We've got a customer who builds double-walled isolators for labs that inspect samples. Nobody can reach inside once they're running, so they want a six-axis arm with a gripper, on its own table, that picks up sample dishes, turns them over and sets them down again. Figure on 1,200 a year. It's a premium product: reliability comes before price, but not at any price.

It has to carry 4.5 kg and reach at least 800 mm from the middle of its base to the tool face. It should turn at least 320° at the base, and the three big joints should manage 350° a second. Dishes go back within 0.2 mm. They hang from round knobs 30 mm across, with a rim 2.5 mm thick that stands 2 mm proud. The isolator gets sprayed down, so IP65, and no cables along the outside; one loose lead at the wrist is all right. If the power fails, neither arm nor dish may drop, and after a stop a technician must be able to free a joint and push it by hand. Labs also want 6 bar air and four spare signal lines near the wrist.

The isolator's frame takes a table up to 855 by 470 mm, with M6 threads round the edge. The tool face is ISO 9409-1-31.5-4-M5, because labs have tools for it. Keep arm, tool and table under 85 kg. The controller is a separate cabinet on 230 V and isn't your job. We're a metalworking shop with bench assembly, everything put together by hand, and our own furnace only ages wrought alloys.

# The design

**What a dish at full stretch asks**

Links of 400 and 450 mm and a 70 mm wrist put the tool face 920 mm out. Two links of 350 mm would stop at 770 mm, short of the 800 asked.

The dish hangs beyond the tool face, 230 mm further out and 85 mm off the last axis. At full stretch its 44 N therefore acts at 1,150 mm and puts 51 N m on axis 2. With the arm's own weight I estimate 158 N m there. The estimates for axes 3 and 4 are 65 and 15.5 N m. Axis 6 needs 4.5 kg × 9.81 × 0.085 m = 3.8 N m. Axis 5 needs 15.6 N m, plus those 3.8 because motor 6 reacts through it: 19.4 N m.

**An arm carried from one side**

A yoke round each link would need two aligned bearings and more width. I hang each link up to the forearm on one reducer whose crossed roller bearing takes the tipping load. The upper arm stands beside the shoulder and the elbow steps back inward, so the forearm runs only 20 mm aside of the base axis.

**Hollow drives in the big joints**

The wires must pass through the joints. The column is 156 mm wide inside. Beside a 25 mm cable tube that leaves 65 mm, and a packaged servo of 3 N m is about 80 mm square. So the motor goes round the tube: a frameless motor, brake and encoder on a hollow shaft behind a hollow cycloidal reducer.

- Axes 1 and 2: 3.1 N m × 75 × 0.85 = 197.6 N m. The motor's 5,500 rpm gives 440°/s.
- Axis 3: 1.25 N m × 65 × 0.85 = 69 N m.

Twelve M5 screws at 7.5 kN on a 72 mm circle hold 12 × 7.5 kN × 0.15 × 36 mm = 486 N m by friction, against a peak of 425 N m.

Axis 4 has no length for this. A motor like axis 3's takes 71 mm behind its reducer and would end beyond axis 3, where the wires turn into the elbow. A 200 W servo lies beside the axis instead and drives a 30 to 1 strain wave unit by a toothed belt, 48 to 1 in all. Shut in its casting it counts for nine tenths: 0.64 × 0.9 × 48 × 0.72 = 19.9 N m.

**Two wrist motors in the forearm**

The same servo is 140 mm long, and the wrist fork is 116 mm across, so the motors can't lie across it. They lie side by side in the forearm, which swells to 142 mm. Each drives a spur pair behind the fork and a 20 to 1 hypoid set in one of its cheeks. A single-start worm would be simpler, but a hand could hardly turn it back; the hypoid's 15° lead allows that.

Axis 5 gets 0.64 × 0.9 × 45 × 0.8 = 20.7 N m. Axis 6 is held to 4.5 N m by the small mitre gears that carry its drive round the corner. Shims bring hypoid and mitre gears within one minute of arc. On axis 5 that is 0.09 mm at the dish, 300 mm away.

Motor 6 must follow axis 5, so the two axes share its speed and can't both run flat out when their turns add up.

**Stopping a joint that turns right round**

A fixed block and a lug, with two buffers in a row at each end, use up so much of the ring that travel ends at 128.5° each way. That suits axis 2. Axis 1 would get 257°, and 320° is asked. Its block is therefore a dog that slides 52.5° each way before it meets metal, which allows the full circle.

On axis 2, peak torque and weight push 583 N m / 64.5 mm = 9 kN onto a buffer 20 mm across and 16 mm high, or 28 MPa. Buffers and brake together absorb some 160 J. An unbraked run at full speed carries about 340 J, and the joint has no room for buffers that size. After such a crash the stops are inspected and renewed. To prevent it, the controller must watch each axis along a speed ramp toward its limit and, if it runs faster, cut the motors' power and drop the brakes, so that no more energy is left than the stop can take. Where the ramp has to begin is still to be worked out for each axis, from its inertia with a full dish, the weight that drives it on and the time its brake takes to bite.

**Cast shells, soft gaskets**

The links are closed hollow shells with seats inside. Milling them from solid wastes most of the block, and die casting can't take the cores or pay for its tools at 1,200 a year. They are sand cast in A356, with walls of 5 to 12 mm and 2.5 mm of stock on machined faces. An outside heat treater brings them to T6. The upper arm's two joint seats are cut in one set-up, which keeps the axes parallel. A cast deck closes that arm into a box between its hubs. The smaller fork halves, with their deep slot, are investment cast. Plates, gear case and wrist body are milled; shafts are turned and ground.

The covers sit on few screws, three on the shoulder cap. A hard gasket would lift them between screws, so the gaskets, but for the wrist's nitrile one, are 20 Shore A silicone, 1.5 mm thick and squeezed to 1.2. Greased FKM lips close the turning seams.

**Wires that twist instead of bend**

One trunk runs loose and greased through axes 1 to 4, clamped on both sides of each joint. Axis 1 twists about 305 mm of it by 180°, or 590° a metre. Axis 3 is the worst: 152.5° over about 210 mm is 726° a metre, and the data pairs are good for 740. That leaves almost no margin, so the trunk's life is to be tested. The trunk also carries the 3 mm air hose and the spare lines to a hatch on the forearm.

The gripper's cable leaves through the fork and hangs in one open loop. At its tightest I expect a bend of 12 to 18 mm. That is too tight for endless flexing, so the lead has its own plug and is a wearing part.

**Holding the knob**

The gripper is bought: 100 N a jaw, 10 mm of travel each, and a brake that keeps the grip without power. Flat pads would hold by friction alone. Square vees centre the knob, and a groove takes the rim, so the dish hangs on metal.

The pads are tilted by 16.5°, so at full stretch a dish that hangs upright is 167 mm beyond the wrist's centre. Axis 1 at 435°/s throws it outward with 4.5 kg × 7.6² × 1.017 m = 264 N. The vees hold 200 N without friction and 300 N at a coefficient of 0.2. The last part therefore relies on friction. Axis 5 gives out sooner: the pull acts 264 mm below it and asks 264 N × 0.264 m = 70 N m, less 7 N m from the dish's weight, against a peak of 30. A full dish at full stretch must therefore swing slower, below about 300°/s.

The fingers are cranked to reach past the gripper. Each springs back about 1.5 mm under 100 N; on a 30 mm knob the jaws have 3.2 mm of travel left for that.

**Building it and getting back in**

Motors 1 to 3 are bonded up on the bench and screwed to their reducers. Base, shoulder, upper arm, elbow and forearm then follow in order. The middle three are screwed on through their cover openings, the forearm through its open front. A pilot centres each link on its drive and a diamond pin clocks it. The wrist is built apart and goes on after the trunk is drawn through. Its motor plugs lie under the forearm hatch. For service the same covers come off.

**Against the brief**

- Payload 4.5 kg: met at rest on axes 1, 2, 4 and 6 by these estimates, with the load's centre at the pads. Some 15 mm further off, axis 6 reaches its 4.5 N m. Not shown on axis 3 (69 against 65 N m, and only 62 if its enclosed motor also counts for nine tenths) and axis 5 (20.7 against 19.4): both loads must be worked out from weighed parts before release, and if they are too high, those axes need stronger motors. The grip and the gripper's guides are to be tested at full speed.
- Reach: met, 920 mm.
- Turn at the base: met, 360°.
- Speed: met for short moves with an empty gripper, at 435, 410 and 540°/s. Missed on axis 1 with a 4.5 kg dish hanging at full stretch, which axis 5 can hold only below about 300°/s. The controller must cap it there at 280°/s: 109 N × 0.264 m − 7 N m = 22 N m, plus an estimated 3 for the gripper's own pull, against 30. At 350°/s axis 5 would need 171 N × 0.264 m − 7 N m = 38 N m, plus some 5 for the gripper, so a larger hypoid set and a wider fork: is the slower swing enough for you? Axis 2 misses 350°/s too: 4.5 kg × 6.11² × 0.85 m × 0.264 m − 7 N m = 31 N m on axis 5, plus the gripper's pull, so it needs the same cap and your answer. Axis 3 is to be tested with a full dish.
- 0.2 mm placing: to be tested, finger spring included. At 1,017 mm it is 0.7 minute of arc on axis 1, so the large reducers' order must limit their lost motion. A turned dish can slip by the rim's 0.5 mm of play in its groove, which the set-down height must allow for.
- Knobs: met; the groove is 3 mm wide and about 2.5 mm deep, square to the vee's flank.
- Turning a dish over: met. With the forearm level and axis 5 at 73.5°, half a turn of axis 4 does it, at 15.5 N m by estimate against 19.9.
- IP65: to be tested. The long gasket runs between screws are the weak spot. The gripper's order doesn't ask for IP65 yet, and must.
- No outside cables: met, but for the allowed lead.
- Nothing drops: met at rest. Brake 2 holds 6 × 75 = 450 N m against 158, and the other axes and the jaws have brakes too, the tightest on axis 5: 0.7 × 45 = 31.5 N m against 19.4. A power cut at full speed is to be tested.
- Freeing by hand: to be tested. While the controller's 24 V is on, a selector on the base opens one brake at a time, but the force that turns the large reducers back isn't known yet. With its brake open, axis 2 can fall under as much as 158 N m, so the cabinet, which can't tell whose brake is open, must short the windings of all six motors a second after they lose their supply, to let the arm sink slowly; how slowly is to be tested, and a quick push will feel stiffer. The shorting contacts close without power, so they serve in a power cut too. The selector alone would then be dead, so the cabinet needs a 24 V battery of 1.2 Ah that can be switched to it. One large brake and the encoders draw 0.7 A, which it gives for at least half an hour. It must not feed the coil of the contactor that opens all six brakes.
- Air and four lines: met, at the forearm hatch.
- Table: size met, 850 by 464 mm; the places of the frame's M6 threads are still to be asked for and matched. Tool face: met, four M5 on a 31.5 mm circle.
- Mass: met by estimate, 74.5 kg, of which the table is 21.
- Reliability: not shown. The lives of reducers, bearings and gears must be worked out from the labs' daily cycle, which we have yet to ask for.
- Price: not costed.

With this gripper fitted, the controller must hold axis 5 between −107° and +117°, because the adapter meets the fork just beyond.

The speed cap for a full dish, the shorted windings and the selector's battery belong to the cabinet, and the model that follows doesn't note them yet. Nor does it have the start of the braking ramp. The arm can't be released until all four work on a trial cabinet. I need your answer on the swing speed before release too, because a no changes the wrist.

design.py (build123d, millimetres) builds the pieces and their assembly, and ends with product, the parts list, where each made piece names the folder of its shop programs. Its other words: bodies: what moves as one, the first standing still; joins: how the copies of a body hold; joints: a tree, each at 0 in the pose drawn; stops: copies that meet at the end of a range; couples: gears, screws, belts and cables; followers: pushed along until they touch; order: each copy with the way it comes from, and how far; show: about six seconds of the product at work; stands: false if it is held, hung or bolted down; mounted: what a wall, door or bench holds; pushed: stays until it is moved on; part_of: the larger machine; yearly: how many are made in a year; spec: the ratings, loads, sizes and flows of such a product; drives: what moves each axis; tools: tool points with their payload; unit: two parts of one bought reducer or screw; harnesses: wires and cables with their ends, holds and runs, cut to length; tolerances: datums, sizes and fits that matter, by piece. Part 1 of 5:

FILE: design.py
import math
from bisect import bisect
from collections import defaultdict, namedtuple
from functools import cache
from itertools import accumulate

from build123d import *


# A group of like holes, going into the plane "at". kind: drill, tap, ream, flat (counterbore) or sink.
Holes = namedtuple("Holes", "at spots kind d depth through", defaults=[False])
# A hollow reducer: z = 0 is the seat of its flange, the output looks to +z, the harness leaves to +x.
Reducer = namedtuple("Reducer", "flange_d flange_t pcd screw body_d depth out_z out_d out_pcd out_count out_screw out_clock way_d")
# A frameless motor, and the cup that holds it on the back of its reducer.
Motor = namedtuple("Motor", "reducer d stack coil gap_d bore cup_d cup_pcd cup_screw brake_d")
# A spur gear with a hub: z = 0 is its toothed end, the hub looks to -z.
Spur = namedtuple("Spur", "bore key face hub length")
# A main joint: the reducer's seat in the housing and in the driven link, the seam's radius, the travel until its lug meets a buffer.
Seam = namedtuple("Seam", "reducer seat foot r stop")
# The buffers of an end stop: their diameter, the radius they stand on, the angle of their cradles, how many meet in a row, the width of their track.
Buffer = namedtuple("Buffer", "d r at row track")


def polar(r, angle):
    return r * math.cos(math.radians(angle)), r * math.sin(math.radians(angle))


def circle_of(pcd, count, start=0):
    return [polar(pcd / 2, start + 360 * k / count) for k in range(count)]


def both_x(spots):
    return [(side * x, y) for x, y in spots for side in (1, -1)]


def both_y(spots):
    return [(x, side * y) for x, y in spots for side in (1, -1)]


def level(z, way=1):
    """The plane at height z that looks up (1) or down (-1)."""
    return Plane((0, 0, z), x_dir=(1, 0, 0), z_dir=(0, 0, way))


def flank(y, way=1):
    """The plane at y that looks to +y (1) or -y (-1); its second axis is z."""
    return Plane((0, y, 0), x_dir=(-way, 0, 0), z_dir=(0, way, 0))


def front(x, way=1):
    """The plane at x that looks to +x (1) or -x (-1); its second axis is z."""
    return Plane((x, 0, 0), x_dir=(0, way, 0), z_dir=(way, 0, 0))


# ---- Axes
SHOULDER_H, UPPER_ARM_L, FOREARM_L, WRIST_L, SIDE_OFFSET = 375, 400, 450, 70, 20
POSE = (69, 46, 104, -110, 0, -25)
RANGES = ((-180, 180), (-127.5, 127.5), (-152.5, 152.5), (-270, 270), (-121, 132.5), (-270, 270))
SPEEDS = (435, 410, 540, 995, 1065, 1445)
PAYLOAD = 4.5

# ---- Shop sizes
PITCH = {2.5: 0.45, 3: 0.5, 4: 0.7, 5: 0.8, 6: 1, 8: 1.25, 12: 1.75}
TAP_DRILL = {2.5: 2.05, 3: 2.5, 4: 3.3, 5: 4.2, 6: 5, 8: 6.8, 12: 10.2}
CLEAR = {3: 3.4, 4: 4.5, 5: 5.5, 6: 6.6, 8: 9, 12: 13.5}
CAP_HEAD = {3: (5.5, 2.5), 4: (7, 3), 5: (8.5, 4), 6: (10, 5), 8: (13, 6), 12: (18, 10)}  # ISO 4762: head, key
WALL, BASE_WALL, COVER_WALL, STOCK = 8, 12, 7, 2.5  # cast walls and machining stock
# The silicone gaskets are narrow and of soft sheet, 20 Shore A, so that a cover on few screws squeezes them all round
GASKET_T, GASKET_SET, GASKET_W, GASKET_EYE = 1.5, 1.2, 8, 6.5  # the screws squeeze a gasket by a fifth
COVER_SEAT, RECESS_W, COVER_BOSS, SCREW_BOSS = 7, 13, 12.5, 6.5  # at each cover screw
SPOT_FACE_D, SPOT_FACE_STOCK, EDGE_BREAK = 11, 1.5, 0.5  # the cut seat of a cover screw's head; chamfer of the cut edges that a hand meets
RECESS_DRAFT, TOOLING = 2, (12, 4.5)  # degrees; diameter and depth of the wells in which a fixture's screws lie while a casting is milled
SLIP, BOND, LEAD_IN = 0.02, 0.05, 0.5  # play of a pilot, and of a bonded seat; chamfer of a seat
PRESS, TIGHT, RUBBER_FIT = 0.012, 0.03, 0.4  # interference on a ground journal, of a hub or drawn cup, and of a grommet
HOUSED = 0.005  # interference of a ball bearing in aluminium, K6
DOWEL_D, DOWEL_L, WASHER = 4, 12, (4.3, 9, 0.8)
PIN_PLAY, PIN_SLOT, PIN_PLACE = 0.03, 1, 0.02  # play of a part that slips over two pins, how much longer than wide a pin's slot is, a close hole's position zone
DIAMOND_D, DIAMOND_L, DIAMOND_LAND, DIAMOND_WAIST = 3.96, 5, 0.8, 3  # the head of a diamond pin, which lets its hole lie 0.09 off toward or away from the pilot
HARD_WASHERS = {4: WASHER, 5: (5.3, 10, 1)}  # spread an output screw's 7.5 kN to 135 MPa on the casting

# ---- Main drives
LARGE = Reducer(147, 11, 132, 5, 115, 32.5, 25, 97, 72, 12, 5, 15, 54)
MEDIUM = Reducer(115, 9, 102, 4, 90, 27.5, 21, 76, 57, 8, 5, 4, 36)
SMALL = Reducer(95, 8, 84, 3, 74, 25.5, 19, 62, 46, 8, 4, 0, 34)
LARGE_MOTOR = Motor(LARGE, 85, 30, 5.5, 63, 51, 94, 105, 4, 86)
MEDIUM_MOTOR = Motor(MEDIUM, 70, 18, 5, 51, 40, 76, 83, 3, 76)
LARGE_RATIO, MEDIUM_RATIO, SMALL_RATIO = 75, 65, 30
FLANGE_SCREWS, FLANGE_PIN, CUP_SCREWS = 12, 195, 6
SEAT_T, PILOT_T, FOOT_T, SEAL_T, SEAL_W, SEAL_SQUEEZE = 16, 3, 10, 2.5, 6, 0.4
CUP_FLANGE, CUP_FLOOR, CUP_SPIGOT, LEAD_HOLE = 6, 9, 2, 8
SHAFT_D, SHAFT_BORE, SHAFT_PLUG, SLEEVE_D = 35, 27, 18, 44
SHAFT_FLOAT = 0.5  # end play of a rotor shaft in the reducer's input; the bearing, bonded in the cup, alone locates the rotor
ROTOR_BEARING = (35, 47, 7)  # 6807
BRAKE_L, BRAKE_BORE, BRAKE_SPOTS = 18, 34, circle_of(60, 3, 60)
EARTH_FLAT, LUG_T = 0.5, 0.8  # the earth screw on the side of each cup, and its ring terminal
ENCODER_D, ENCODER_L, ENCODER_BORE, ENCODER_SPOTS, ENCODER_PLUG = 52, 9, 32, circle_of(62, 2, 90), -40
TUBE_D, TUBE_WALL, ROLL_TUBE_D, ROLL_TUBE_WALL, ROLL_TUBE_L, TUBE_GROMMET_L = 25, 1.5, 20, 1, 66, 8
POST_L, LONG_POST_L, CLIP_OUT, CLIP_REACH, CLIP_W, CLIP_T = 25, 50, 36, 13, 12, 1.5
PAIR_D, TOOL_CABLE_D = 2.7, 3.5  # the trunk is 11.3, 10, 9 and 7.8 across after drives 1 to 4
CLIPS = {"Wide cable clip": 12, "Cable clip": 10, "Elbow cable clip": 9, "Narrow cable clip": 8, "Tool cable clip": TOOL_CABLE_D}


def seam(reducer, r, at, link_at, x_dir, z_dir, stop=0):
    """at, link_at: the middle of the seam in the housing and in the driven link."""
    seat, foot = (Plane(p, x_dir=x_dir, z_dir=z_dir).offset(PILOT_T - reducer.out_z) for p in (at, link_at))
    return Seam(reducer, seat, foot, r, stop)


SEAM_1, SEAM_2, SEAM_3, SEAM_4 = 182, 135, 88, 99
BARREL_R, HEAD_R, NECK_R = 86, 70, 58
DOG_TRAVEL, DOG_HALF, DOG_FLOOR, DOG_PLAY, GUIDE_HALF = 52.5, 25, 16.5, 0.05, 112  # axis 1 pushes a sliding dog along, and so makes a full turn before it is stopped
JOINT_1 = seam(LARGE, BARREL_R, (0, 0, SEAM_1), (0, 0, SEAM_1 - SHOULDER_H), (0, -1, 0), (0, 0, 1), RANGES[0][1] + 1 - DOG_TRAVEL)
JOINT_2 = seam(LARGE, BARREL_R, (0, SEAM_2, 0), (0, SEAM_2, 0), (0, 0, -1), (0, 1, 0), RANGES[1][1] + 1)
JOINT_3 = seam(MEDIUM, HEAD_R, (0, SEAM_3, UPPER_ARM_L), (0, SEAM_3 - SIDE_OFFSET, 0), (0, 0, -1), (0, -1, 0), RANGES[2][1] + 1)
JOINT_4 = seam(SMALL, NECK_R, (0, 0, SEAM_4), (0, 0, SEAM_4), (1, 0, 0), (0, 0, 1))
# A steel block, pinned and screwed on the reducer's flange, cradles two buffers that stand in a track of the driven link. Angles in degrees
BUFFERS = {LARGE: Buffer(20, 64.5, 16, 2, 24), MEDIUM: Buffer(12, 51, 13.5, 1, 14)}
BUFFER_L, BOSS_HALF, BLOCK_HALF, TRACK_T, TRACK_RIDGE = 16, 10.5, 38, 16, 9
STOP_PIN, BLOCK_FIXING, GUIDE_FIXING = (6, 16), ((-30, 0, 30), (-15, 15)), ((-90, 90), (-105, 105))  # angles of the screws, and of the pins

# ---- Table plate (x is the robot's front)
TABLE_REAR, TABLE_W, TABLE_R = -325, 464, 15
TABLE_FRONT, TABLE_T, TABLE_SCREW_L = 525, 20, 30
FOOT_SPOTS, FOOT_PIN_SPOTS = circle_of(220, 3), [(127, 0), (-37, -103)]
TABLE_SPOTS = both_y([(x, 218) for x in (-311, -200, -80, 40, 160, 275, 390, 511)] + [(x, 110) for x in (-311, 511)]) + [(-311, 0), (511, 0)]
TABLE_HOLES = [Holes(level(0), TABLE_SPOTS, "sink", 6, TABLE_T, True), Holes(level(0), FOOT_SPOTS, "tap", 12, TABLE_T, True),
               Holes(level(0), FOOT_PIN_SPOTS, "ream", 6, 8)]

# ---- Base
PAD_T, BASE_FOOT_R, BASE_TOP_R, BASE_STEP, LUG_H, TOE_H, BOLT_SEAT = 3, 97, 89.5, 151, 27, 51, 16
FOOT_HALF = [(134, 27, 26), (93, 50, 30), (58, 66, 0), (36, 84, 0), (-68, 124, 21), (-72, 40, 0)]
TOE_HALF, TOE_TOP_HALF = [(134, 27, 26), (70, 62.5, 0)], [(79, 52, 5), (68, 57, 0)]
PANEL_X, PANEL_Z, PANEL_SIZE, PANEL_WINDOW, PANEL_T = -80, 75, (100, 134), (76, 114), 6
PANEL_SPOTS = both_x([(44, PANEL_Z + z) for z in (-58, -14, 58)])
BASE_FOOT_HOLES = [Holes(level(0, -1), FOOT_SPOTS, "drill", CLEAR[12], TOE_H, True), Holes(level(0, -1), FOOT_PIN_SPOTS[:1], "ream", 6, 9)]
BASE_BOLT_SEATS = Holes(level(TOE_H), FOOT_SPOTS, "flat", 20, TOE_H - BOLT_SEAT)
BASE_PANEL_HOLES = Holes(front(PANEL_X, -1), PANEL_SPOTS, "tap", 4, 8)
BASE_CLIP_X, BASE_CLIP_OUT, BASE_CLIP_TURN, BASE_CLIP_BOSS = 7, 44, 15, (16, 14)  # turned so that its screw faces the connector window
BASE_FEED_RIB = 5  # height of the rib through which the wall feeds the clip's boss as it freezes
BASE_CLIP_HOLE = Holes(Plane(Rot(0, 0, BASE_CLIP_TURN) * front(BASE_CLIP_X, -1).location), [(-BASE_CLIP_OUT, 34)], "tap", 4, 8)
ZERO_MARK = (172, 0.4, 1)  # the vee at the front of the neck: height of its tip, slope of its sides, depth

# ---- Shoulder (origin where axes 1 and 2 cross)
CAP_PLANE = Plane((0, 0, 0), x_dir=(1, 0, 0), z_dir=(0, -1, 1))
CAP_STRETCH = math.sqrt(2)  # a round barrel cut at 45 degrees
CAP_CREASES, CAP_H, CAP_FLARE = ((73, 27), (51, 46)), 54, 18  # radius and height of the creases; height of the crown; flare of the screw recesses
CAP_SPOTS, CAP_DIMPLE = [(0, -106), (68, 34), (-68, 34)], ((0, 54), 34, 42)  # the dimple's place, and diameter and height of its floor
CAP_PAD = (26, 3)  # the round pad in the dimple
COLUMN_R, COLUMN_CREASE = 88, -30
LUG_ROWS = [(78, 60, -192.5, -157), (99, 52, -191, -175)]  # reach, width, foot and top of the wedge that meets the optional range limiter, a ring that clamps round the base's neck
SHOULDER_CAP_HOLES = Holes(CAP_PLANE, CAP_SPOTS, "tap", 5, 10)

# ---- Upper arm (origin as the shoulder's, z toward the elbow)
ARM_ROOT_R, ARM_HEAD_R, ARM_WAIST_R = 89, 82, 1450
ARM_INNER, ARM_CREASE, ARM_RIM, ARM_BEVEL, ARM_RELIEF_R = 118, 140, 172, 25, 90
ARM_COVER_ROWS = [(0, 0), (18, 3), (38, 11), (55, 25), (66, 43), (70, 61)]  # height over axis 3, inset
ARM_COVER_FALL = 0.4  # over axis 2 the cover is lower by this share
ARM_SPOTS = both_x([(46, -65), (72, 70), (63, 200), (66, 330), (42, 459)])
ARM_DECK_Z, ARM_DECK_Y = (100, 338), (154, 161)  # a cast deck closes the arm into a box between its hubs
ARM_COVER_HOLES = Holes(flank(ARM_RIM), ARM_SPOTS, "tap", 5, 10)
ARM_CLIP_HOLES = Holes(flank(ARM_DECK_Y[1] + 1), [(CLIP_REACH, z) for z in (110, 235, 328)], "tap", 4, 8, True)  # through the deck, which could feed no boss
ARM_POSTS = (POST_L, POST_L, LONG_POST_L)  # the last clip stays 6 under the cover's cast inside
LIMITER_SPOTS, LIMITER_Y = both_x([(68, 74)]), 139
ARM_LIMITER_HOLES = [Holes(flank(ARM_INNER, -1), LIMITER_SPOTS, "flat", 13, LIMITER_Y - ARM_INNER), Holes(flank(LIMITER_Y, -1), LIMITER_SPOTS, "tap", 6, 12)]

# ---- Elbow (origin where axes 3 and 4 cross, z toward the wrist)
ELBOW_RIM = -60
ELBOW_OUTLINE = [(80, -24, 55), (52, 20, 45), (4, 47, 12), (-8, 94, 10), (-82, 90, 16), (-86, -14, 80), (-71, -62, 80), (-69, -158, 42), (-2, -164, 42)]
ELBOW_BACK_ROWS = [(0, -1.5), (14, 1), (26, 8), (34, 22)]  # y, inset
ELBOW_COVER_ROWS = [(0, 0), (8, 1.5), (15, 6), (20, 14), (22, 26)]
BULGE_OUTLINE = [(26, -104, 10), (-28, -70, 80), (-69, -28, 6), (-66, -155, 39), (-4, -161, 39)]
BULGE_ROWS = [(4, 0), (14, 1.5), (23, 6), (29, 14)]
CROWN_OUTLINE = [(69, -24, 45), (45, 13, 36), (-5, 40, 20), (-16, 84, 16), (-69, 81, 16), (-70, -28, 80), (-32, -77, 80), (18, -110, 12)]  # a long crease bounds the cover's crown
CROWN_ROWS = [(15, 0), (21, 6), (23.5, 12), (24.5, 20)]
ELBOW_SPOTS = [(28, 14), (-73, -12), (19, -107)]
ELBOW_COVER_HOLES = Holes(flank(ELBOW_RIM, -1), ELBOW_SPOTS, "tap", 5, 10)
SHELF_Y, SHELF_T, SHELF_Z, BELT_SLACKEN, BELT_TIGHTEN = 11, 8, 13, 4, 2  # the motor bracket's foot, and how far it slides
ELBOW_PAD_HOLES = Holes(flank(SHELF_Y + SHELF_T, -1), [(-52, SHELF_Z), (-62, SHELF_Z)], "tap", 4, 10)
ELBOW_CLIP_HOLES = Holes(flank(3, -1), [(24, -62), (15, -90)], "tap", 4, 8)  # where the twist of axis 3 ends, and that of axis 4 begins

# ---- Forearm (origin as the elbow's). Rows: z, half width, back, front, fullness
FOREARM_END, FOREARM_WALL = 384, 5
FOREARM_ROWS = [(SEAM_4 - STOCK, NECK_R, -NECK_R, NECK_R, 2), (125, NECK_R, -NECK_R, 57, 2), (160, 59, -NECK_R, 55, 2.2), (200, 65, -59, 53, 2.8),
                (240, 71, -62, 52, 3.6), (300, 71, -63, 51, 3.8), (FOREARM_END + STOCK, 69, -62, 48, 3.8)]
WRIST_SPOTS, FLUTE_R, FLUTE_Z = both_y([(39, 31), (-55, 21)]), 5.5, (326, 376)
HATCH_X, HATCH_Z, HATCH_SIZE, HATCH_WINDOW, HATCH_T = -66, 278, (104, 104), (80, 80), 3  # all five plugs of the wrist lie straight under the window
HATCH_SPOTS = both_x([(x, HATCH_Z + z) for x, z in both_y([(46, 26), (26, 46)])])
FOREARM_HATCH_HOLES = Holes(front(HATCH_X, -1), HATCH_SPOTS, "tap", 4, 9)
FOREARM_CLIP_HOLE = Holes(front(32, -1), [(0, 308)], "tap", 4, 8)
SCALLOP_R, SCALLOP_X, SCALLOP_SLOPE = 42, 42, 10  # clears the tool when the wrist folds; SCALLOP_X is its floor at the wrist's seam
FOREARM_MARK = ((5, 8), SEAM_4 + 5, 1.5)  # the pip at the front that marks the zero of axis 4: size, place and height
WRIST_PIN_SPOTS = both_y([(39, 22)])
FOREARM_WRIST_HOLES = [Holes(level(FOREARM_END), WRIST_SPOTS, "drill", CLEAR[5], FOREARM_END - FLUTE_Z[1], True), Holes(level(FOREARM_END), WRIST_PIN_SPOTS, "ream", DOWEL_D, DOWEL_L / 2)]

# ---- Wrist (origin at its centre, y is axis 5)
FORK_BACK = FOREARM_END - FOREARM_L
CHEEK_R, CHEEK_IN, CHEEK_OUT, CHEEK_BEVEL, SLOT_ROOT = 42.5, 19.5, 58, 3, -59
FORK_STOCK = 1
FLARE_Z, FLARE_R, FLARE_L = -40, (18.5, 24.5), 52  # the slot opens toward the front, where the flange dips into it
FORK_ROWS = [(FORK_BACK - FORK_STOCK, 69, -62, 48, 3.8), (-58, 67, -61.5, 47.5, 3.7), (-46, 60, -58, 45, 3.4), (-34, 48, -49, 39, 3), (-22, 34, -34, 33, 2.6)]
DRUM_R, DRUM_HALF, DRUM_FRONT, DRUM_BACK, DRUM_SHOULDER, DRUM_BEVEL, NOSE_D, NOSE_END = 40, 18.5, 45, -30, 32, 2, 36, 60
TRUNNION_BEARING, SPINDLE_BEARING, INPUT_BEARING, CAP_BEARING = (35, 47, 7), (15, 28, 7), (12, 24, 6), (10, 19, 5)
TRUNNION_SEAL, FLANGE_SEAL, INPUT_SEAL = (40, 47, 4), (20, 28, 4), (12, 22, 5)
SHIM_T = 0.5  # nominal; each shim is picked in steps of 0.01
TRUNNION_Y = CHEEK_IN + TRUNNION_SEAL[2]
TRUNNION_END = TRUNNION_Y + TRUNNION_BEARING[2]
# Axes 5 and 6 each have a spur pair and a lapped hypoid set of 60 to 3 teeth, whose 15 degree lead lets a hand turn it back.
# Shims set the pinion's contact pattern and bring hypoid and mitre gears within one minute of arc
HYPOID_RATIO, HYPOID_X, HYPOID_Y, HYPOID_PD, WHEEL_D, WHEEL_FACE = 20, -15, 38, 8, 66, 11
WHEEL_SEAT, WHEEL_WEB, WHEEL_BACK, WHEEL_HUB, WHEEL_BORE, WHEEL_PCD = 39.5, 44, 49.5, 33, 14, 26
INPUT_HEAD, INPUT_Z, INPUT_COLLAR = (-15, -32), (FORK_BACK + SHIM_T, -43), 15.5  # the pinion's teeth, the backs of its bearings, the collar between them
SPUR_MODULE, SPUR_TEETH, SPUR_BACKLASH, MITRE_PLAY, PRESSURE_ANGLE = 0.5, {5: (32, 72), 6: (40, 64)}, 0.02, 1 / 60, math.radians(20)
MOTOR_GEAR, INPUT_GEAR, MOTOR_GEAR_Z, INPUT_GEAR_Z, HUB_EASE = Spur(8, 2, 8, 14, 16), Spur(10, 3, 6.5, 18, 12), 24.5, -78, 0.6
CHAMBER_D, CHAMBER_FLOOR, LID_D, LID_T, LID_SPIGOT, LID_SPOTS, LID_RING = 67, 32.5, 84, 4, 4, circle_of(75, 4, 45), (64.6, 1.5)  # cheek cap
OIL_PORTS, OIL_PLUG, OIL_MOUTH, PRY_NOTCH = (10, 70), 6, CHEEK_R + 0.5, (10, 1.5)  # angles from the fork's back; one port fills and the other vents or drains
SPLIT_PIN, SPLIT_PIN_X, SPLIT_PLAY = (3, 10), (-48, 12), 0.01  # dowels across the fork's split
MITRE_MODULE, MITRE_TEETH, MITRE_FACE, MITRE_FRONT, MITRE_BACK, MITRE_BORE, MITRE_HUB, MITRE_KEY = 1.25, 20, 5, 8, 22, 10, 18, (3, 12)
POCKET_SIZE, POCKET_R, POCKET_FLOOR, BACK_SIZE, BACK_T, BACK_SPOTS = (32, 31), 6.5, 15, (50, 36), 2, both_x([(20.5, 11), (20.5, -11)])
SPINDLE_Z = (MITRE_BACK, 48)  # backs of the flange's two bearings
SPINDLE_LAND = (SPINDLE_Z[0] + SPINDLE_BEARING[2] + SHIM_T, SPINDLE_Z[1] - SHIM_T)  # a shim lies between each end and its outer ring
SPACER = (15.1, 18, SPINDLE_Z[1] - SPINDLE_Z[0] - SPINDLE_BEARING[2])  # takes the end screw's force between their inner rings
FLANGE_D, FLANGE_T, FLANGE_BORE, FLANGE_PCD = 40, 9, 20, 31.5  # ISO 9409-1-31.5-4-M5
FLANGE_HOLES = [Holes(level(0), circle_of(FLANGE_PCD, 4, 45), "tap", 5, FLANGE_T, True), Holes(level(0), [(FLANGE_PCD / 2, 0)], "ream", 5, FLANGE_T, True)]
BUSH, BUSH_SPOT, BUSH_SLANT = (TOOL_CABLE_D, 6, 8), (0, 5), 45  # seals the tool's cable in the root of the fork, and aims it past the wrist body
BUSH_FACE_D, BUSH_FACE_DEPTH, BUSH_HOLE_L = 8, 3.8, 11  # the drill starts on a spot face, square to the slanted hole
BUSH_WAY = Pos(*BUSH_SPOT, FORK_BACK) * Rot(0, BUSH_SLANT, 0)
BUSH_FOOT = BUSH_WAY * Pos(0, 0, (BUSH[1] + RUBBER_FIT) / 2 * math.tan(math.radians(BUSH_SLANT)))  # its rim rests on the wrist plate
BUSH_FACE = Plane(BUSH_WAY * level(BUSH_FACE_DEPTH, -1).location)
BUSH_HOLES = [Holes(BUSH_FACE.offset(BUSH_FACE_D), [(0, 0)], "flat", BUSH_FACE_D, BUSH_FACE_D), Holes(BUSH_FACE, [(0, 0)], "drill", BUSH[1], BUSH_HOLE_L, True)]
BODY_BACK_HOLES = Holes(level(DRUM_BACK, -1), BACK_SPOTS, "tap", 3, 7)

# ---- Servo motors of axes 4 to 6, wrist plate and belt
SERVO_W, SERVO_L, SERVO_FLANGE, SERVO_PILOT, SERVO_SHAFT, SERVO_PLUGS = 40, 140, 5, (30, 2.5), (8, 25), (-66, -94)
SERVO_SPOTS, MOTOR_KEY = circle_of(46, 4, 45), (2, 14)
PLATE_T, CASE_T, CASE_LID, CASE_POCKET, CASE_SLOT = 10, 26, 8, 39, (6, 8)  # the slot's end and half width
PLATE_SLOT, PLATE_SLOT_BACK = (18, 5), 6  # the tool's cable crosses the plate at a slant; the slot's middle lies behind the bush
PLATE_HALF = [(29, 49, 4), (17, 60, 8), (-33, 60, 12), (-44, 48, 12)]
MOTOR_Y = 28
MOTOR_X = HYPOID_X + math.sqrt((SPUR_MODULE * sum(SPUR_TEETH[5]) / 2) ** 2 - (HYPOID_Y - MOTOR_Y) ** 2)
PLATE_SPOTS, CASE_SPOTS, PLATE_PIN_SPOTS = [(20, 27), (3, 42), (-28, 21)], [(-37, 16), (-36.5, 50), (13, 53.5)], [(2, 53)]
BELT_PITCH, BELT_W, BELT_TEETH, BELT_SPAN, PULLEY_TEETH, RING_TEETH = 3, 9, 60, 40.617, 25, 40  # HTD 3M
BELT_LAND, BELT_BACK, GROOVE_D, GROOVE_DEPTH = 0.381, 0.8, 2.2, 1.3
ROLL_MOTOR_AT, ROLL_MOTOR_CLOCK, ROLL_MOTOR_Z, BRACKET_T, BELT_Z, RING_T = 230, -90, 22, 8, 44, 13  # the motor's sockets face the cover
ROLL_INPUT_D, ROLL_INPUT_END, ROLL_BORE, ROLL_INPUT_SPOTS = 34, -31.5, 21, circle_of(27.5, 6)
BRACKET_X, BRACKET_LOW, BRACKET_FOOT, BRACKET_WAY = (-71, 19), -54, SHELF_Z - 7, ROLL_TUBE_D - 2 * ROLL_TUBE_WALL
LEDGE_Z, LEDGE_SIZE, LEDGE_X = ROLL_MOTOR_Z + BRACKET_T + 0.05, (40, 31.5), -55
LEDGE_RELIEF = Holes(ELBOW_PAD_HOLES.at.offset(STOCK), [(BRACKET_X[0] + 4.2, LEDGE_Z - 4)], "flat", 16, STOCK)

# ---- Connector panel, junction board and forearm hatch
SOCKET_Z, SOCKET_CUT, SOCKET_FLANGE, HOOD_SIZE, SOCKET_H, HOOD_H, GLAND_Z = 88, (60, 35), (93, 43), (73, 43), 28, 58, 62  # size 10 B
SOCKET_SPOTS = both_x([(41.5, SOCKET_Z - 16), (41.5, SOCKET_Z + 16)])
SELECTOR_SPOT, AIR_SPOT, EARTH_SPOT, LEVER_PIVOT = (-2, 122), (-25, 121), (25, 124), (0, 20)
MODULE_SIZE, AIR_MOUTH, EARTH_POST = (14.7, 34.2), (0, -11, -8.5), 10
INSERTS = {"Contact insert": (2, -8), "Signal insert": (1, 15)}  # width in modules, and place; the frame takes three
BOARD_SIZE, BOARD_T, BOARD_Z, BOARD_POST, BOARD_SPOTS = (72, 42), 1.6, 41, 6, both_x([(32, 17), (32, -17)])
TOOL_SOCKET_SPOT, TOOL_AIR_SPOT = (0, HATCH_Z + 8), (0, HATCH_Z - 24)

# ---- Tool (origin on the flange's face)
ADAPTER_D, ADAPTER_T, ADAPTER_SEAT, GRIPPER_SPOTS = 64, 14, 8, circle_of(52, 4, 45)
GRIPPER_SIZE, GRIPPER_L, GRIPPER_SEAT, GRIPPER_PLUGS = (62, 62), 70, 10, (8, 23)
PLUG_THREAD, PLUG_NOSE, PLUG_NECK, PLUG_NUT_D = 8, (6.5, 4), (6, 1, 3), 11  # M8 x 1 to IEC 61076-2-104; the neck's diameter, foot and top
TOOL_CLIP_SPOT, TOOL_CLIP_TURN, TOOL_POST_L = (-20, 55), 180, 10  # a clip on the gripper takes the loop's pull off the plug
JAW_SIZE, JAW_T, JAW_Y, JAW_STROKE, JAW_SPOTS, PINION_R = (26, 18), 10, 21, 10, both_x([(8, 0)]), 4
CARRIAGE_X, CARRIAGE_L = (2, 13), 48  # 100 N at a pad puts 15 and 8.5 N m on its carriage
BLOCK_OUTLINE, BLOCK_T = [(-14, -9, 3), (14, -9, 3), (44, 26, 3), (44, 47, 3), (-26, 47, 3), (-26, 26, 3)], 10
FINGER_Y, FINGER_T, FINGER_SPOTS = 60, 10, [(-12, 39), (8, 39)]
JAW_PIN_SPOTS, FINGER_PIN_SPOTS = both_y([(0, 4.5)]), [(-2, 39), (24, 39)]  # dowels take the twist of the cranked fingers
FINGER_OUTLINE = [(-22, 0, 1), (30, 0, 1), (30, 104, 6), (104, 126, 2), (101, 137, 2), (18, 112, 6), (18, 14, 6), (-22, 14, 2)]
FINGER_PAD_SPOTS, FINGER_PAD_AT, FINGER_TILT = both_x([(8, 0)]), (85, 126.3), 16.5
FINGER_PAD_OUTLINE, FINGER_PAD_T = [(-17, 0, 1), (17, 0, 1), (17, 41, 1), (14, 41, 0), (0, 27, 6), (-14, 41, 0), (-17, 41, 1)], 8
PAD_GROOVE = (3, 3.5)  # width and depth; takes the rim of a knob
GRIP_POINT = (FINGER_PAD_AT[0], 0, ADAPTER_T + GRIPPER_L + JAW_T + BLOCK_T + FINGER_PAD_AT[1])


# ==== Sketches and features
def rounded(corners):
    """A polygon through (x, y) or (x, y, corner radius)."""
    points = [Vector(c[0], c[1]) for c in corners]
    with BuildSketch() as sketch:
        turning = sum(a.cross(b).Z for a, b in zip(points, points[1:] + points[:1]))
        Polygon(*(points if turning > 0 else points[::-1]), align=None)
        for point, corner in zip(points, corners):
            if len(corner) > 2 and corner[2]:
                fillet(sketch.vertices().sort_by_distance(point)[0], corner[2])
    return sketch.sketch


def inset(corners, by):
    """The corners of a rounded polygon, moved inward."""
    points = [Vector(c[0], c[1]) for c in corners]
    hand = math.copysign(1, sum(a.cross(b).Z for a, b in zip(points, points[1:] + points[:1])))
    moved = []
    for k, point in enumerate(points):
        a, b = (point - points[k - 1]).normalized(), (points[(k + 1) % len(points)] - point).normalized()
        shifted = point + Vector(-(a + b).Y, (a + b).X) * (hand * by / (1 + a.dot(b)))
        radius = corners[k][2] and max(corners[k][2] - by * math.copysign(1, hand * a.cross(b).Z), 3)
        moved.append((shifted.X, shifted.Y, radius))
    return moved


def mirrored(half):
    """A whole outline from its half on +y."""
    return half + [(x, -y, r) for x, y, r in reversed(half)]


def oblong(size, r, centre=(0, 0), grow=0):
    with BuildSketch() as sketch:
        with Locations(centre):
            RectangleRounded(size[0] + 2 * grow, size[1] + 2 * grow, r + grow)
    return sketch.sketch


def discs(spots, d):
    with BuildSketch() as sketch:
        with Locations(*spots):
            Circle(d / 2)
    return sketch.sketch


def pin_slot(spots, d):
    """The seat of the second of two pins. It points at the first, so that their distance is free."""
    line = Vector(*spots[1]) - Vector(*spots[0])
    with BuildSketch() as sketch:
        with Locations(spots[1]):
            SlotCenterToCenter(PIN_SLOT, d + PIN_PLAY, rotation=math.degrees(math.atan2(line.Y, line.X)))
    return sketch.sketch


def hexagon(flats):
    with BuildSketch() as sketch:
        RegularPolygon(flats / 2, 6, major_radius=False)
    return sketch.sketch


def pad(sketch, low, high, at=Plane.XY, mode=Mode.ADD):
    """Extrudes a sketch between two heights over a plane."""
    extrude(at.offset(low) * sketch, amount=high - low, dir=at.z_dir, mode=mode)


def spin(profile, at=Plane.XY, mode=Mode.ADD):
    """Revolves corners (radius, height) about a plane's normal."""
    revolve(at * (Plane.XZ * rounded(profile)), Axis(at.origin, at.z_dir), mode=mode)


def rod(d, low, high, at=Plane.XY, bore=0, mode=Mode.ADD):
    spin([(bore / 2, low), (d / 2, low), (d / 2, high), (bore / 2, high)], at, mode)


def blend(layers, at=Plane.XY, ruled=False, mode=Mode.ADD):
    """Lofts through (height, sketch) over a plane."""
    loft([at.offset(height) * sketch for height, sketch in layers], ruled=ruled, mode=mode)


def over(at, spot):
    """The plane, with its origin moved to a spot on it."""
    return Plane(at.from_local_coords(spot), x_dir=at.x_dir, z_dir=at.z_dir)


def face_off(at):
    split(bisect_by=at, keep=Keep.BOTTOM)


def rim_of(part, at):
    """The outer edges of the largest face in a plane."""
    faces = part.faces().filter_by(at).filter_by(lambda face: at.contains(face.center(), 1e-3))
    return faces.sort_by(SortBy.AREA)[-1].outer_wire().edges()


def pilot_of(holes):
    """Diameter and full depth of the drill that goes before a tap, reamer or countersink."""
    d, more = {"tap": lambda: (TAP_DRILL[holes.d], 2.5 * PITCH[holes.d]), "ream": lambda: (round(holes.d - 0.2, 1), 1),
               "sink": lambda: (CLEAR[holes.d], 0)}.get(holes.kind, lambda: (holes.d, 0))()
    return d, holes.depth + (0 if holes.through else more)


def drill(*groups):
    """Cuts groups of holes; blind ones end in the drill's point."""
    for holes in groups:
        (d, depth), r = pilot_of(holes), holes.d / 2
        if holes.kind == "sink":
            wall = [(2.24 * r, 0), (d / 2, d / 2 - 2.24 * r), (d / 2, -depth)]
        else:
            wall = [(r, 0), (r, -holes.depth)] + [(d / 2, -holes.depth), (d / 2, -depth)] * (depth > holes.depth)
        point = 0 if holes.through or holes.kind == "flat" else 0.3 * d
        with BuildPart(mode=Mode.PRIVATE) as tool:
            spin([(0, 0), *wall, (0, -depth - point)])
        add([place * tool.part for place in seats(holes)], mode=Mode.SUBTRACT)


def seats(holes, lift=0):
    """A place over each hole of a group."""
    return [holes.at.location * Pos(x, y, lift) for x, y in holes.spots]


def full_section(z, half, back, ahead, fullness):
    """A closed section across z, widest on x = 0. fullness: 2 an ellipse, 4 nearly square; both halves lean in by the draft."""
    edges, slope = [], math.tan(math.radians(1.5))
    for high in (ahead, back):
        lean, turns = slope * abs(high), [k * math.pi / 400 for k in range(401)]
        rise = [abs(math.sin(t)) ** (2 / fullness) if 0 < k < 400 else 0 for k, t in enumerate(turns)]
        fine = [Vector(high * r, (half - lean * r) * math.copysign(abs(math.cos(t)) ** (2 / fullness), math.cos(t)), z) for t, r in zip(turns, rise)]
        run = [0, *accumulate((b - a).length for a, b in zip(fine, fine[1:]))]
        spots = [(bisect(run, run[-1] * k / 12) - 1, run[-1] * k / 12) for k in range(1, 12)]
        points = [fine[0], *(fine[i] + (fine[i + 1] - fine[i]) * ((s - run[i]) / (run[i + 1] - run[i])) for i, s in spots), fine[-1]]
        ways = [Vector(way * high, -lean, 0).normalized() * (run[-1] / 12) for way in (1, -1)]
        edges.append(Edge.make_spline(points, ways, parameters=list(range(13)), scale=False))
    return Face(Wire(edges))


def flowing(rows, count, wall=0):
    """Lofts along z through evenly spaced sections, on curves that pass through the rows without overshoot."""
    rates = [[(v - u) / (b[0] - a[0]) for u, v in zip(a, b)] for a, b in zip(rows, rows[1:])]
    slopes = [rates[0], *([2 * p * q / (p + q) if p * q > 0 else 0 for p, q in zip(a, b)] for a, b in zip(rates, rates[1:])), rates[-1]]
    sections = []
    for i in range(count):
        z = rows[0][0] + (rows[-1][0] - rows[0][0]) * i / (count - 1)
        k = min(bisect([row[0] for row in rows], z), len(rows) - 1) - 1
        h = rows[k + 1][0] - rows[k][0]
        t = (z - rows[k][0]) / h
        _, half, back, ahead, fullness = ((1 + 2 * t) * (1 - t) ** 2 * a + t * (1 - t) ** 2 * h * p + t * t * (3 - 2 * t) * b + t * t * (t - 1) * h * q
                                          for a, b, p, q in zip(rows[k], rows[k + 1], slopes[k], slopes[k + 1]))
        sections.append(full_section(z, half - wall, back + wall, ahead - wall, fullness))
    loft(sections)


def ears(spots, r, outline):
    """Round bosses at the spots, each tied to the nearest place of an outline."""
    with BuildSketch() as sketch:
        for spot in spots:
            out = outline.face().outer_wire().closest_points(Vector(*spot))[0] - Vector(*spot)
            with Locations(Location(Vector(*spot) + out / 2, (0, 0, math.degrees(math.atan2(out.Y, out.X))))):
                SlotCenterToCenter(out.length, 2 * r)
    return sketch.sketch


def fans(spots, r, outline, flare):
    """Ears whose sides open toward the outline."""
    with BuildSketch() as sketch:
        for spot in spots:
            out = outline.face().outer_wire().closest_points(Vector(*spot))[0] - Vector(*spot)
            apex, mouth = -r / math.sin(math.radians(flare)), out.length + r
            half = (mouth - apex) * math.tan(math.radians(flare))
            add(Location(spot, math.degrees(math.atan2(out.Y, out.X))) * rounded([(apex, 0, r), (mouth, -half, r), (mouth, half, r)]))
    return sketch.sketch


# ==== The two sides of a main joint
def on_ring(unit, angles):
    """Spots on a reducer's bolt circle."""
    return [polar(unit.pcd / 2, angle) for angle in angles]


def seat_holes(joint):
    unit = joint.reducer
    return [Holes(joint.seat, circle_of(unit.pcd, FLANGE_SCREWS), "tap", unit.screw, 2 * unit.screw + 1),
            Holes(joint.seat, on_ring(unit, [FLANGE_PIN]), "ream", DOWEL_D, DOWEL_L / 2)]


def output_spots(unit):
    """The screws and the dowel of a reducer's output."""
    return circle_of(unit.out_pcd, unit.out_count, unit.out_clock), [polar(unit.out_pcd / 2, unit.out_clock + 180 / unit.out_count)]


def foot_plane(joint):
    """The face of the driven link that looks at the housing."""
    return Plane(joint.foot.offset(joint.reducer.out_z - PILOT_T).origin, x_dir=joint.foot.x_dir, z_dir=-joint.foot.z_dir)


def foot_holes(joint):
    screws, dowel = ([(x, -y) for x, y in spots] for spots in output_spots(joint.reducer))
    at = foot_plane(joint).offset(-PILOT_T)
    return [Holes(at, screws, "drill", CLEAR[joint.reducer.out_screw], FOOT_T + STOCK, True), Holes(at, dowel, "ream", DOWEL_D, DOWEL_L / 2 + 0.5)]


def foot_seats(joint):
    return Holes(joint.foot.offset(joint.reducer.out_z + FOOT_T + STOCK), output_spots(joint.reducer)[0], "flat", 11, STOCK)


def tooling_holes(at, spots, through):
    return [Holes(at, spots, "drill", *TOOLING), Holes(at, spots, "drill", CLEAR[6], through, True)]


def foot_tooling(joint):
    """Between the output screws, where the reducer covers them."""
    unit = joint.reducer
    angles = [unit.out_clock + 360 / unit.out_count * (k + 0.5) for k in (1, unit.out_count // 2 - 1, 3 * unit.out_count // 4)]
    return tooling_holes(foot_plane(joint).offset(-PILOT_T), [polar(unit.out_d / 2 - 7.5, -angle) for angle in angles], FOOT_T + STOCK + 1)


ARM_TOOLING = tooling_holes(JOINT_3.seat, circle_of(MEDIUM.pcd + 3, 2, 75), SEAT_T + 7)


def back_face_d(unit):
    return unit.out_pcd + HARD_WASHERS[unit.out_screw][1] + 0.5


def lip_z(unit):
    return unit.out_z - PILOT_T - 0.5


def core_seat(joint):
    """The cored way through a reducer's seat, with stock on every face."""
    unit = joint.reducer
    bore, mouth, top = unit.body_d / 2 - STOCK, unit.flange_d / 2 + 1.5 - STOCK, lip_z(unit) + STOCK + 1
    spin([(0, -SEAT_T - 6), (bore + 6, -SEAT_T - 6), (bore, -SEAT_T + 2), (bore, STOCK), (mouth, STOCK, 3), (mouth, top), (0, top)], joint.seat)


def core_foot(joint):
    """The cored cable way through the foot of a driven link, and the ridge that backs its buffer track."""
    unit, floor = joint.reducer, joint.reducer.out_z + FOOT_T + STOCK
    rod(unit.way_d - 2 * STOCK, unit.out_z - PILOT_T - STOCK - 1, floor + 3, joint.foot)
    if joint.stop:
        inner = BUFFERS[unit].r - BUFFERS[unit].track / 2 - WALL
        spin([(inner, floor - 1), (joint.r - 1, floor - 1), (joint.r - 2, floor + TRACK_RIDGE, 3), (inner + 2, floor + TRACK_RIDGE, 3)], joint.foot, Mode.SUBTRACT)


def cut_seat(joint):
    """Bore, flange seat, seal rebate and bolt ring for a reducer."""
    unit = joint.reducer
    bore, mouth, lip, seal = unit.body_d / 2, unit.flange_d / 2 + 1.5, lip_z(unit), joint.r - SEAL_W
    spin([(0, -SEAT_T - 2), (bore, -SEAT_T - 2), (bore, -0.8), (bore + 0.8, 0), (mouth, 0), (mouth, lip), (seal, lip), (seal, lip + 0.5 - SEAL_T),
          (joint.r + 3, lip + 0.5 - SEAL_T), (joint.r + 3, lip + 2 * STOCK), (0, lip + 2 * STOCK)], joint.seat, Mode.SUBTRACT)
    drill(*seat_holes(joint))


def track_end(joint):
    """The angle of the last buffer in the row, when the link meets its stop."""
    buffer = BUFFERS[joint.reducer]
    return joint.stop + buffer.at + (buffer.row - 1) * 2 * math.degrees(math.asin(buffer.d / 2 / buffer.r))


def track_outline(joint):
    """What is left of the ring between its round ends is the link's stop lug."""
    buffer = BUFFERS[joint.reducer]
    half = track_end(joint) - math.degrees((buffer.track - buffer.d) / 2 / buffer.r)
    with BuildSketch() as track:
        SlotArc(Edge.make_three_point_arc(*(polar(buffer.r, angle) for angle in (-half, 0, half))), buffer.track)
    return track.sketch


def cut_foot(joint, reach, back_faced=False):
    """Face, pilot, cable way, bolt ring and buffer track of a driven link."""
    unit, at = joint.reducer, foot_plane(joint)
    pilot, way, inside = unit.out_d / 2, unit.way_d / 2, -PILOT_T - FOOT_T
    spin([(0, STOCK + 1), (reach, STOCK + 1), (reach, 0), (pilot + 0.5, 0), (pilot, -0.5), (pilot, -PILOT_T), (way, -PILOT_T),
          (way, inside - STOCK - 1), (0, inside - STOCK - 1)], at, Mode.SUBTRACT)
    if back_faced:
        rod(back_face_d(unit), inside - STOCK - 1, inside, at, mode=Mode.SUBTRACT)
    else:
        drill(foot_seats(joint))
    drill(*foot_holes(joint))
    if joint.stop:
        pad(track_outline(joint), -TRACK_T, 0, at, Mode.SUBTRACT)


# ==== Table plate and base
def make_table_plate():
    with BuildPart() as plate:
        pad(oblong((TABLE_FRONT - TABLE_REAR, TABLE_W), TABLE_R, ((TABLE_FRONT + TABLE_REAR) / 2, 0)), -TABLE_T, 0)
        chamfer(plate.edges().group_by(Axis.Z)[-1], EDGE_BREAK)
        drill(*TABLE_HOLES)
    return plate.part


@cache
def base_skin():
    """The outside as cast, with stock on the faces that are machined; so too for the other links."""
    foot, toe, top = mirrored(FOOT_HALF), inset(mirrored(TOE_HALF), 2), SEAM_1 - 0.5 + STOCK
    box_top, box_half = PANEL_Z + PANEL_SIZE[1] / 2 + 2, PANEL_SIZE[0] / 2 + 1
    with BuildPart() as skin:
        blend([(LUG_H - 1, rounded(toe)), (TOE_H + 6, rounded(mirrored(TOE_TOP_HALF)))], ruled=True)  # the front lug slopes up into the barrel
        blend([(PAD_T, rounded(foot)), (LUG_H - 2, rounded(inset(foot, 0.8))), (LUG_H, rounded(inset(foot, 2.8)))], ruled=True)
        spin([(0, PAD_T), (BASE_FOOT_R, PAD_T), (BASE_TOP_R, BASE_STEP, 3), (BARREL_R + 0.7, BASE_STEP + 4, 3), (BARREL_R, top), (0, top)])
        blend([(z, rounded(mirrored([(-50, half + 10, 0), (PANEL_X - 6, half - 1, 0)]))) for z, half in ((PAD_T, box_half + 4), (box_top, box_half))])
        pad(rounded([(PANEL_X - STOCK, 0), (PANEL_X - STOCK, box_top + 1), (-110, box_top + 16), (-110, 0)]), -70, 70, Plane.XZ, Mode.SUBTRACT)
        tip, slope, depth = ZERO_MARK
        blend([(z, rounded([(BARREL_R + 2, half), (BARREL_R + 2, -half), (BARREL_R - sunk, 0)])) for z, half, sunk in ((tip, 0.5, -0.6), (top, 2 * slope * (top - tip), 2 * depth))], mode=Mode.SUBTRACT)
        for corners in ([(131, -20, 14), (131, 20, 14), (98, 37, 4), (98, -37, 4)], *([(-66, s * 121, 19), (-22, s * 104, 4), (-34, s * 80, 4), (-68, s * 80, 4)] for s in (1, -1))):
            blend([(-STOCK, rounded(inset(corners, 0.3))), (PAD_T, rounded(corners))])
    return skin.part


@cache
def base_room():
    floor, roof = PAD_T + WALL, JOINT_1.seat.origin.Z - SEAT_T
    with BuildPart() as room:
        spin([(0, floor), (BASE_FOOT_R - BASE_WALL, floor, 6), (BASE_TOP_R - BASE_WALL, roof, 8), (0, roof)])
        face_off(front(PANEL_X + 14, -1))
        pad(oblong(PANEL_WINDOW, 6, (0, PANEL_Z)), -20, STOCK + 1, front(PANEL_X, -1))
        boss = Rot(0, 0, BASE_CLIP_TURN) * oblong(BASE_CLIP_BOSS, 2, (BASE_CLIP_X + BASE_CLIP_BOSS[0] / 2, BASE_CLIP_OUT))
        pad(boss, floor, BASE_CLIP_HOLE.spots[0][1] + SCREW_BOSS, mode=Mode.SUBTRACT)
        rib = Rot(0, 0, BASE_CLIP_TURN) * oblong((BASE_FOOT_R, BASE_CLIP_BOSS[1]), 2, (BASE_CLIP_X + BASE_FOOT_R / 2, BASE_CLIP_OUT))
        pad(rib, floor, floor + BASE_FEED_RIB, mode=Mode.SUBTRACT)
        core_seat(JOINT_1)
    return room.part


def foot_slot():
    return pin_slot([(x, -y) for x, y in FOOT_PIN_SPOTS], BASE_FOOT_HOLES[1].d)


def make_base():
    with BuildPart() as base:
        add(base_skin())
        add(base_room(), mode=Mode.SUBTRACT)
        face_off(level(0, -1))
        pad(oblong((150, PANEL_SIZE[1] + 22), 1, (0, PANEL_Z - 10)), 0, STOCK + 1, front(PANEL_X, -1), Mode.SUBTRACT)
        chamfer(rim_of(base, BASE_PANEL_HOLES.at).sort_by(Axis.Z)[:-1], EDGE_BREAK)
        pad(foot_slot(), -BASE_FOOT_HOLES[1].depth, 0, level(0, -1), Mode.SUBTRACT)
        cut_seat(JOINT_1)
        drill(*BASE_FOOT_HOLES, BASE_BOLT_SEATS, BASE_PANEL_HOLES, BASE_CLIP_HOLE)
    return base.part


# ==== Shoulder and its cap
def cap_outline(by=0):
    with BuildSketch() as sketch:
        Ellipse(BARREL_R - by, BARREL_R * CAP_STRETCH - by)
    return sketch.sketch


def mitred(r, down, out, corner=0):
    """A column and a barrel of one radius that meet in a mitre."""
    with BuildPart() as column:
        spin([(0, -down), (r, -down, corner), (r, r + 1), (0, r + 1)], Plane((0, 0, 0), x_dir=(0, 1, 0), z_dir=(0, 0, 1)))
        face_off(Plane((0, 0, 0), z_dir=(0, 1, 1)))
    with BuildPart() as bend:
        spin([(0, -r - 1), (r, -r - 1), (r, out, corner), (0, out)], Plane((0, 0, 0), x_dir=(0, 0, -1), z_dir=(0, 1, 0)))
        face_off(Plane((0, 0, 0), z_dir=(0, -1, -1)))
        add(column.part)
    return bend.part


@cache
def shoulder_skin():
    bottom = SEAM_1 - SHOULDER_H - STOCK
    with BuildPart() as skin:
        rod(2 * COLUMN_R, bottom, 0, Plane((0, 0, 0), x_dir=(0, 1, 0), z_dir=(0, 0, 1)))
        gable = [(-95, bottom - 20, 0), (95, bottom - 20, 0), (95, COLUMN_CREASE - 90, 0), (5, COLUMN_CREASE + 10, 30), (-95, COLUMN_CREASE - 80, 0)]
        blend([(-95, rounded(inset(gable, 4))), (0, rounded(gable)), (95, rounded(inset(gable, 4)))], front(0), True, Mode.INTERSECT)
        add(mitred(BARREL_R, -bottom, SEAM_2 - 0.5 + STOCK))
        face_off(CAP_PLANE.offset(STOCK))
        blend([(out, oblong((width, high - low), 2, (0, (low + high) / 2))) for out, width, low, high in LUG_ROWS], front(0, -1))
    return skin.part

@cache
def shoulder_room():
    with BuildPart() as room:
        add(mitred(BARREL_R - WALL, SHOULDER_H - SEAM_1 - PILOT_T - FOOT_T - STOCK, JOINT_2.seat.origin.Y - SEAT_T, 6))
        face_off(CAP_PLANE.offset(STOCK + 1))
        pad(ears(CAP_SPOTS, SCREW_BOSS + 1, cap_outline(-12)), -17, STOCK + 2, CAP_PLANE, Mode.SUBTRACT)
        core_seat(JOINT_2)
        core_foot(JOINT_1)
    return room.part


def make_shoulder():
    with BuildPart() as shoulder:
        add(shoulder_skin())
        add(shoulder_room(), mode=Mode.SUBTRACT)
        face_off(CAP_PLANE)
        cut_foot(JOINT_1, COLUMN_R + 2, back_faced=True)
        cut_seat(JOINT_2)
        drill(SHOULDER_CAP_HOLES)
    return shoulder.part


def cover_holes(spots):
    return Holes(level(COVER_SEAT), spots, "drill", CLEAR[5], COVER_SEAT, True)


def cover_seats(spots):
    return Holes(level(COVER_SEAT + SPOT_FACE_STOCK), spots, "flat", SPOT_FACE_D, SPOT_FACE_STOCK)


def cap_dome(wall):
    rim, crown, bottom = BARREL_R - 1.4 * wall, (0, CAP_H - wall), -STOCK - bool(wall)
    lower, upper = ((r - lean * wall, z - 0.9 * wall) for (r, z), lean in zip(CAP_CREASES, (0.8, 0.5)))
    with BuildPart() as dome:
        with BuildSketch(Plane.YZ):
            with BuildLine():
                Polyline(crown, (0, bottom), (rim + 0.2, bottom), (rim, 1))
                RadiusArc((rim, 1), lower, -60)
                RadiusArc(lower, upper, -90)
                TangentArc(crown, upper, tangent=(1, 0))
            make_face()
        revolve(axis=Axis.Z)
        scale(by=(1, CAP_STRETCH, 1), about=(0, 0, 0))
    return dome.part


def cast_recesses(sketch, floor=COVER_SEAT + SPOT_FACE_STOCK, draft=RECESS_DRAFT):
    """Hollows in a cover, open toward its crown."""
    for face in sketch.faces():
        extrude(level(floor) * face, amount=70, dir=(0, 0, 1), taper=-draft, mode=Mode.SUBTRACT)


@cache
def cap_skin():
    spot, d, floor = CAP_DIMPLE
    with BuildPart() as skin:
        add(cap_dome(0))
        cast_recesses(fans(CAP_SPOTS, RECESS_W / 2, cap_outline(-10), CAP_FLARE), draft=4 * RECESS_DRAFT)
        cast_recesses(discs([spot], d), floor, 10 * RECESS_DRAFT)
        spin([(0, 0), (CAP_PAD[0] / 2, 0), (CAP_PAD[0] / 2 - 1, CAP_PAD[1], 1.5), (0, CAP_PAD[1])], over(level(floor), spot))
    return skin.part


@cache
def cap_room():
    spot, d, floor = CAP_DIMPLE
    with BuildPart() as room:
        add(cap_dome(COVER_WALL))
        pad(fans(CAP_SPOTS, COVER_BOSS + 2, cap_outline(), CAP_FLARE), -5, CAP_H, mode=Mode.SUBTRACT)
        pad(discs([spot], d + 12), floor - COVER_WALL, CAP_H, mode=Mode.SUBTRACT)
    return room.part


def cast_cover(skin, room, spots):
    with BuildPart() as cover:
        add(skin)
        add(room, mode=Mode.SUBTRACT)
        face_off(level(0, -1))
        drill(cover_seats(spots), cover_holes(spots))
    return cover.part


def make_shoulder_cap():
    return cast_cover(cap_skin(), cap_room(), CAP_SPOTS)


def gasket(outline, opening, spots, screw):
    with BuildPart() as sheet:
        with BuildSketch():
            add(outline)
            add(opening, mode=Mode.SUBTRACT)
            add(ears(spots, GASKET_EYE, outline))
            add(outline, mode=Mode.INTERSECT)
            add(discs(spots, CLEAR[screw]), mode=Mode.SUBTRACT)
        extrude(amount=GASKET_T)
    return sheet.part


def make_cap_gasket():
    return gasket(cap_outline(), cap_outline(GASKET_W), CAP_SPOTS, 5)


# ==== Upper arm and its cover
def arm_outline(by=0):
    """Two round ends and two hollow flanks, all tangent."""
    root, head = ARM_ROOT_R + ARM_WAIST_R, ARM_HEAD_R + ARM_WAIST_R
    along = (root ** 2 - head ** 2 + UPPER_ARM_L ** 2) / (2 * UPPER_ARM_L)
    centre, elbow = Vector(math.sqrt(root ** 2 - along ** 2), along), Vector(0, UPPER_ARM_L)
    a, b = centre * ((ARM_ROOT_R - by) / root), elbow + (centre - elbow) * ((ARM_HEAD_R - by) / head)
    waist = centre.X - ARM_WAIST_R - by
    with BuildSketch() as sketch:
        with BuildLine():
            ThreePointArc((-a.X, a.Y), (0, by - ARM_ROOT_R), a)
            ThreePointArc(a, (waist, along), b)
            ThreePointArc(b, (0, UPPER_ARM_L + ARM_HEAD_R - by), (-b.X, b.Y))
            ThreePointArc((-b.X, b.Y), (-waist, along), (-a.X, a.Y))
        make_face()
    return sketch.sketch


@cache
def arm_skin():
    root, head = SEAM_2 - STOCK, SEAM_3 + 0.5 - STOCK
    with BuildPart() as skin:
        blend([(ARM_INNER, arm_outline(ARM_BEVEL)), (ARM_CREASE - 4, arm_outline(4)), (ARM_CREASE + 3, arm_outline(1.2)), (ARM_RIM + STOCK, arm_outline())], flank(0), True)
        spin([(0, ARM_INNER - 1), (ARM_RELIEF_R + 6, ARM_INNER - 1), (ARM_RELIEF_R + 1, root), (0, root)], flank(0), Mode.SUBTRACT)
        spin([(0, root), (BARREL_R, root), (BARREL_R + 0.5, ARM_CREASE + 8), (0, ARM_CREASE + 8)], flank(0))
        spin([(0, head), (HEAD_R, head), (HEAD_R + 0.4, head + 14, 30), (ARM_HEAD_R - 4, ARM_CREASE + 8), (0, ARM_CREASE + 8)], over(flank(0), (0, UPPER_ARM_L)))
    return skin.part


@cache
def arm_room():
    top, foot, seat = ARM_RIM + STOCK + 1, SEAM_2 + PILOT_T + FOOT_T + STOCK, JOINT_3.seat.origin.Y + SEAT_T
    with BuildPart() as room:
        blend([(ARM_INNER + WALL, arm_outline(ARM_BEVEL + 3)), (ARM_CREASE + 4, arm_outline(WALL + 1.2)), (top, arm_outline(WALL))], flank(0), True)
        spin([(0, ARM_INNER), (ARM_RELIEF_R + WALL + 8, ARM_INNER), (ARM_RELIEF_R + 3, foot, 5), (0, foot)], flank(0), Mode.SUBTRACT)
        pad(ears(ARM_SPOTS, SCREW_BOSS, arm_outline()), ARM_INNER, top, flank(0), Mode.SUBTRACT)
        pad(discs(LIMITER_SPOTS, 18), ARM_INNER, LIMITER_Y + 21, flank(0), Mode.SUBTRACT)
        pad(oblong((3 * ARM_ROOT_R, ARM_DECK_Z[1] - ARM_DECK_Z[0]), 1, (0, sum(ARM_DECK_Z) / 2)), *ARM_DECK_Y, flank(0), Mode.SUBTRACT)
        pad(discs(ARM_CLIP_HOLES.spots, 2 * SCREW_BOSS), -2, STOCK, ARM_CLIP_HOLES.at, Mode.SUBTRACT)
        core_seat(JOINT_3)
        core_foot(JOINT_2)
    return room.part


def make_upper_arm():
    with BuildPart() as arm:
        add(arm_skin())
        add(arm_room(), mode=Mode.SUBTRACT)
        face_off(flank(ARM_RIM))
        cut_foot(JOINT_2, ARM_RELIEF_R)
        cut_seat(JOINT_3)
        drill(spot_faces(ARM_CLIP_HOLES), ARM_CLIP_HOLES, ARM_COVER_HOLES, *ARM_LIMITER_HOLES, *foot_tooling(JOINT_2), *ARM_TOOLING)
    return arm.part


def spot_faces(holes):
    """Takes the stock off the bosses of a group of holes."""
    return Holes(holes.at.offset(STOCK), holes.spots, "flat", 16, STOCK)


def pillow(outline, rows, wall=0, fall=0):
    """A cover's body over its rim; with a wall, the room in it. With a fall, its sections dip from axis 3 toward axis 2."""
    crown, layers = rows[-1][0], []
    for h, by in rows:
        section = outline(by + wall * (1.4 - 1.2 * (h / crown) ** 2))
        dip = math.degrees(math.atan(fall * h / UPPER_ARM_L))
        layers.append((h - wall * h / crown if h else -STOCK - bool(wall), section.rotate(Axis((0, UPPER_ARM_L, 0), (1, 0, 0)), dip)))
    blend(layers)


@cache
def arm_cover_skin():
    with BuildPart() as skin:
        pillow(arm_outline, ARM_COVER_ROWS, fall=ARM_COVER_FALL)
        cast_recesses(ears(ARM_SPOTS, RECESS_W / 2, arm_outline(-10)))
    return skin.part


@cache
def arm_cover_room():
    with BuildPart() as room:
        pillow(arm_outline, ARM_COVER_ROWS, COVER_WALL, ARM_COVER_FALL)
        pad(ears(ARM_SPOTS, COVER_BOSS, arm_outline()), -5, ARM_COVER_ROWS[-1][0], mode=Mode.SUBTRACT)
    return room.part


def make_arm_cover():
    return cast_cover(arm_cover_skin(), arm_cover_room(), ARM_SPOTS)


def make_arm_gasket():
    return gasket(arm_outline(), arm_outline(GASKET_W), ARM_SPOTS, 5)


# ==== Elbow and its cover
def elbow_outline(by=0):
    return rounded(inset(ELBOW_OUTLINE, by))


def bulge_outline(by=0):
    return rounded(inset(BULGE_OUTLINE, by))


def oval(half_x, half_y):
    with BuildSketch() as sketch:
        Ellipse(half_x, half_y, rotation=180)
    return sketch.sketch


def elbow_tub(wall):
    (_, widest), back = ELBOW_BACK_ROWS[0], ELBOW_BACK_ROWS[-1][0]
    blend([(0, elbow_outline(widest + wall)), (STOCK + bool(wall) - ELBOW_RIM, elbow_outline(wall))], flank(0, -1))
    blend([(wall * y / back - y, elbow_outline(by + wall * (1 - 0.7 * (y / back) ** 2))) for y, by in ELBOW_BACK_ROWS], flank(0, -1))
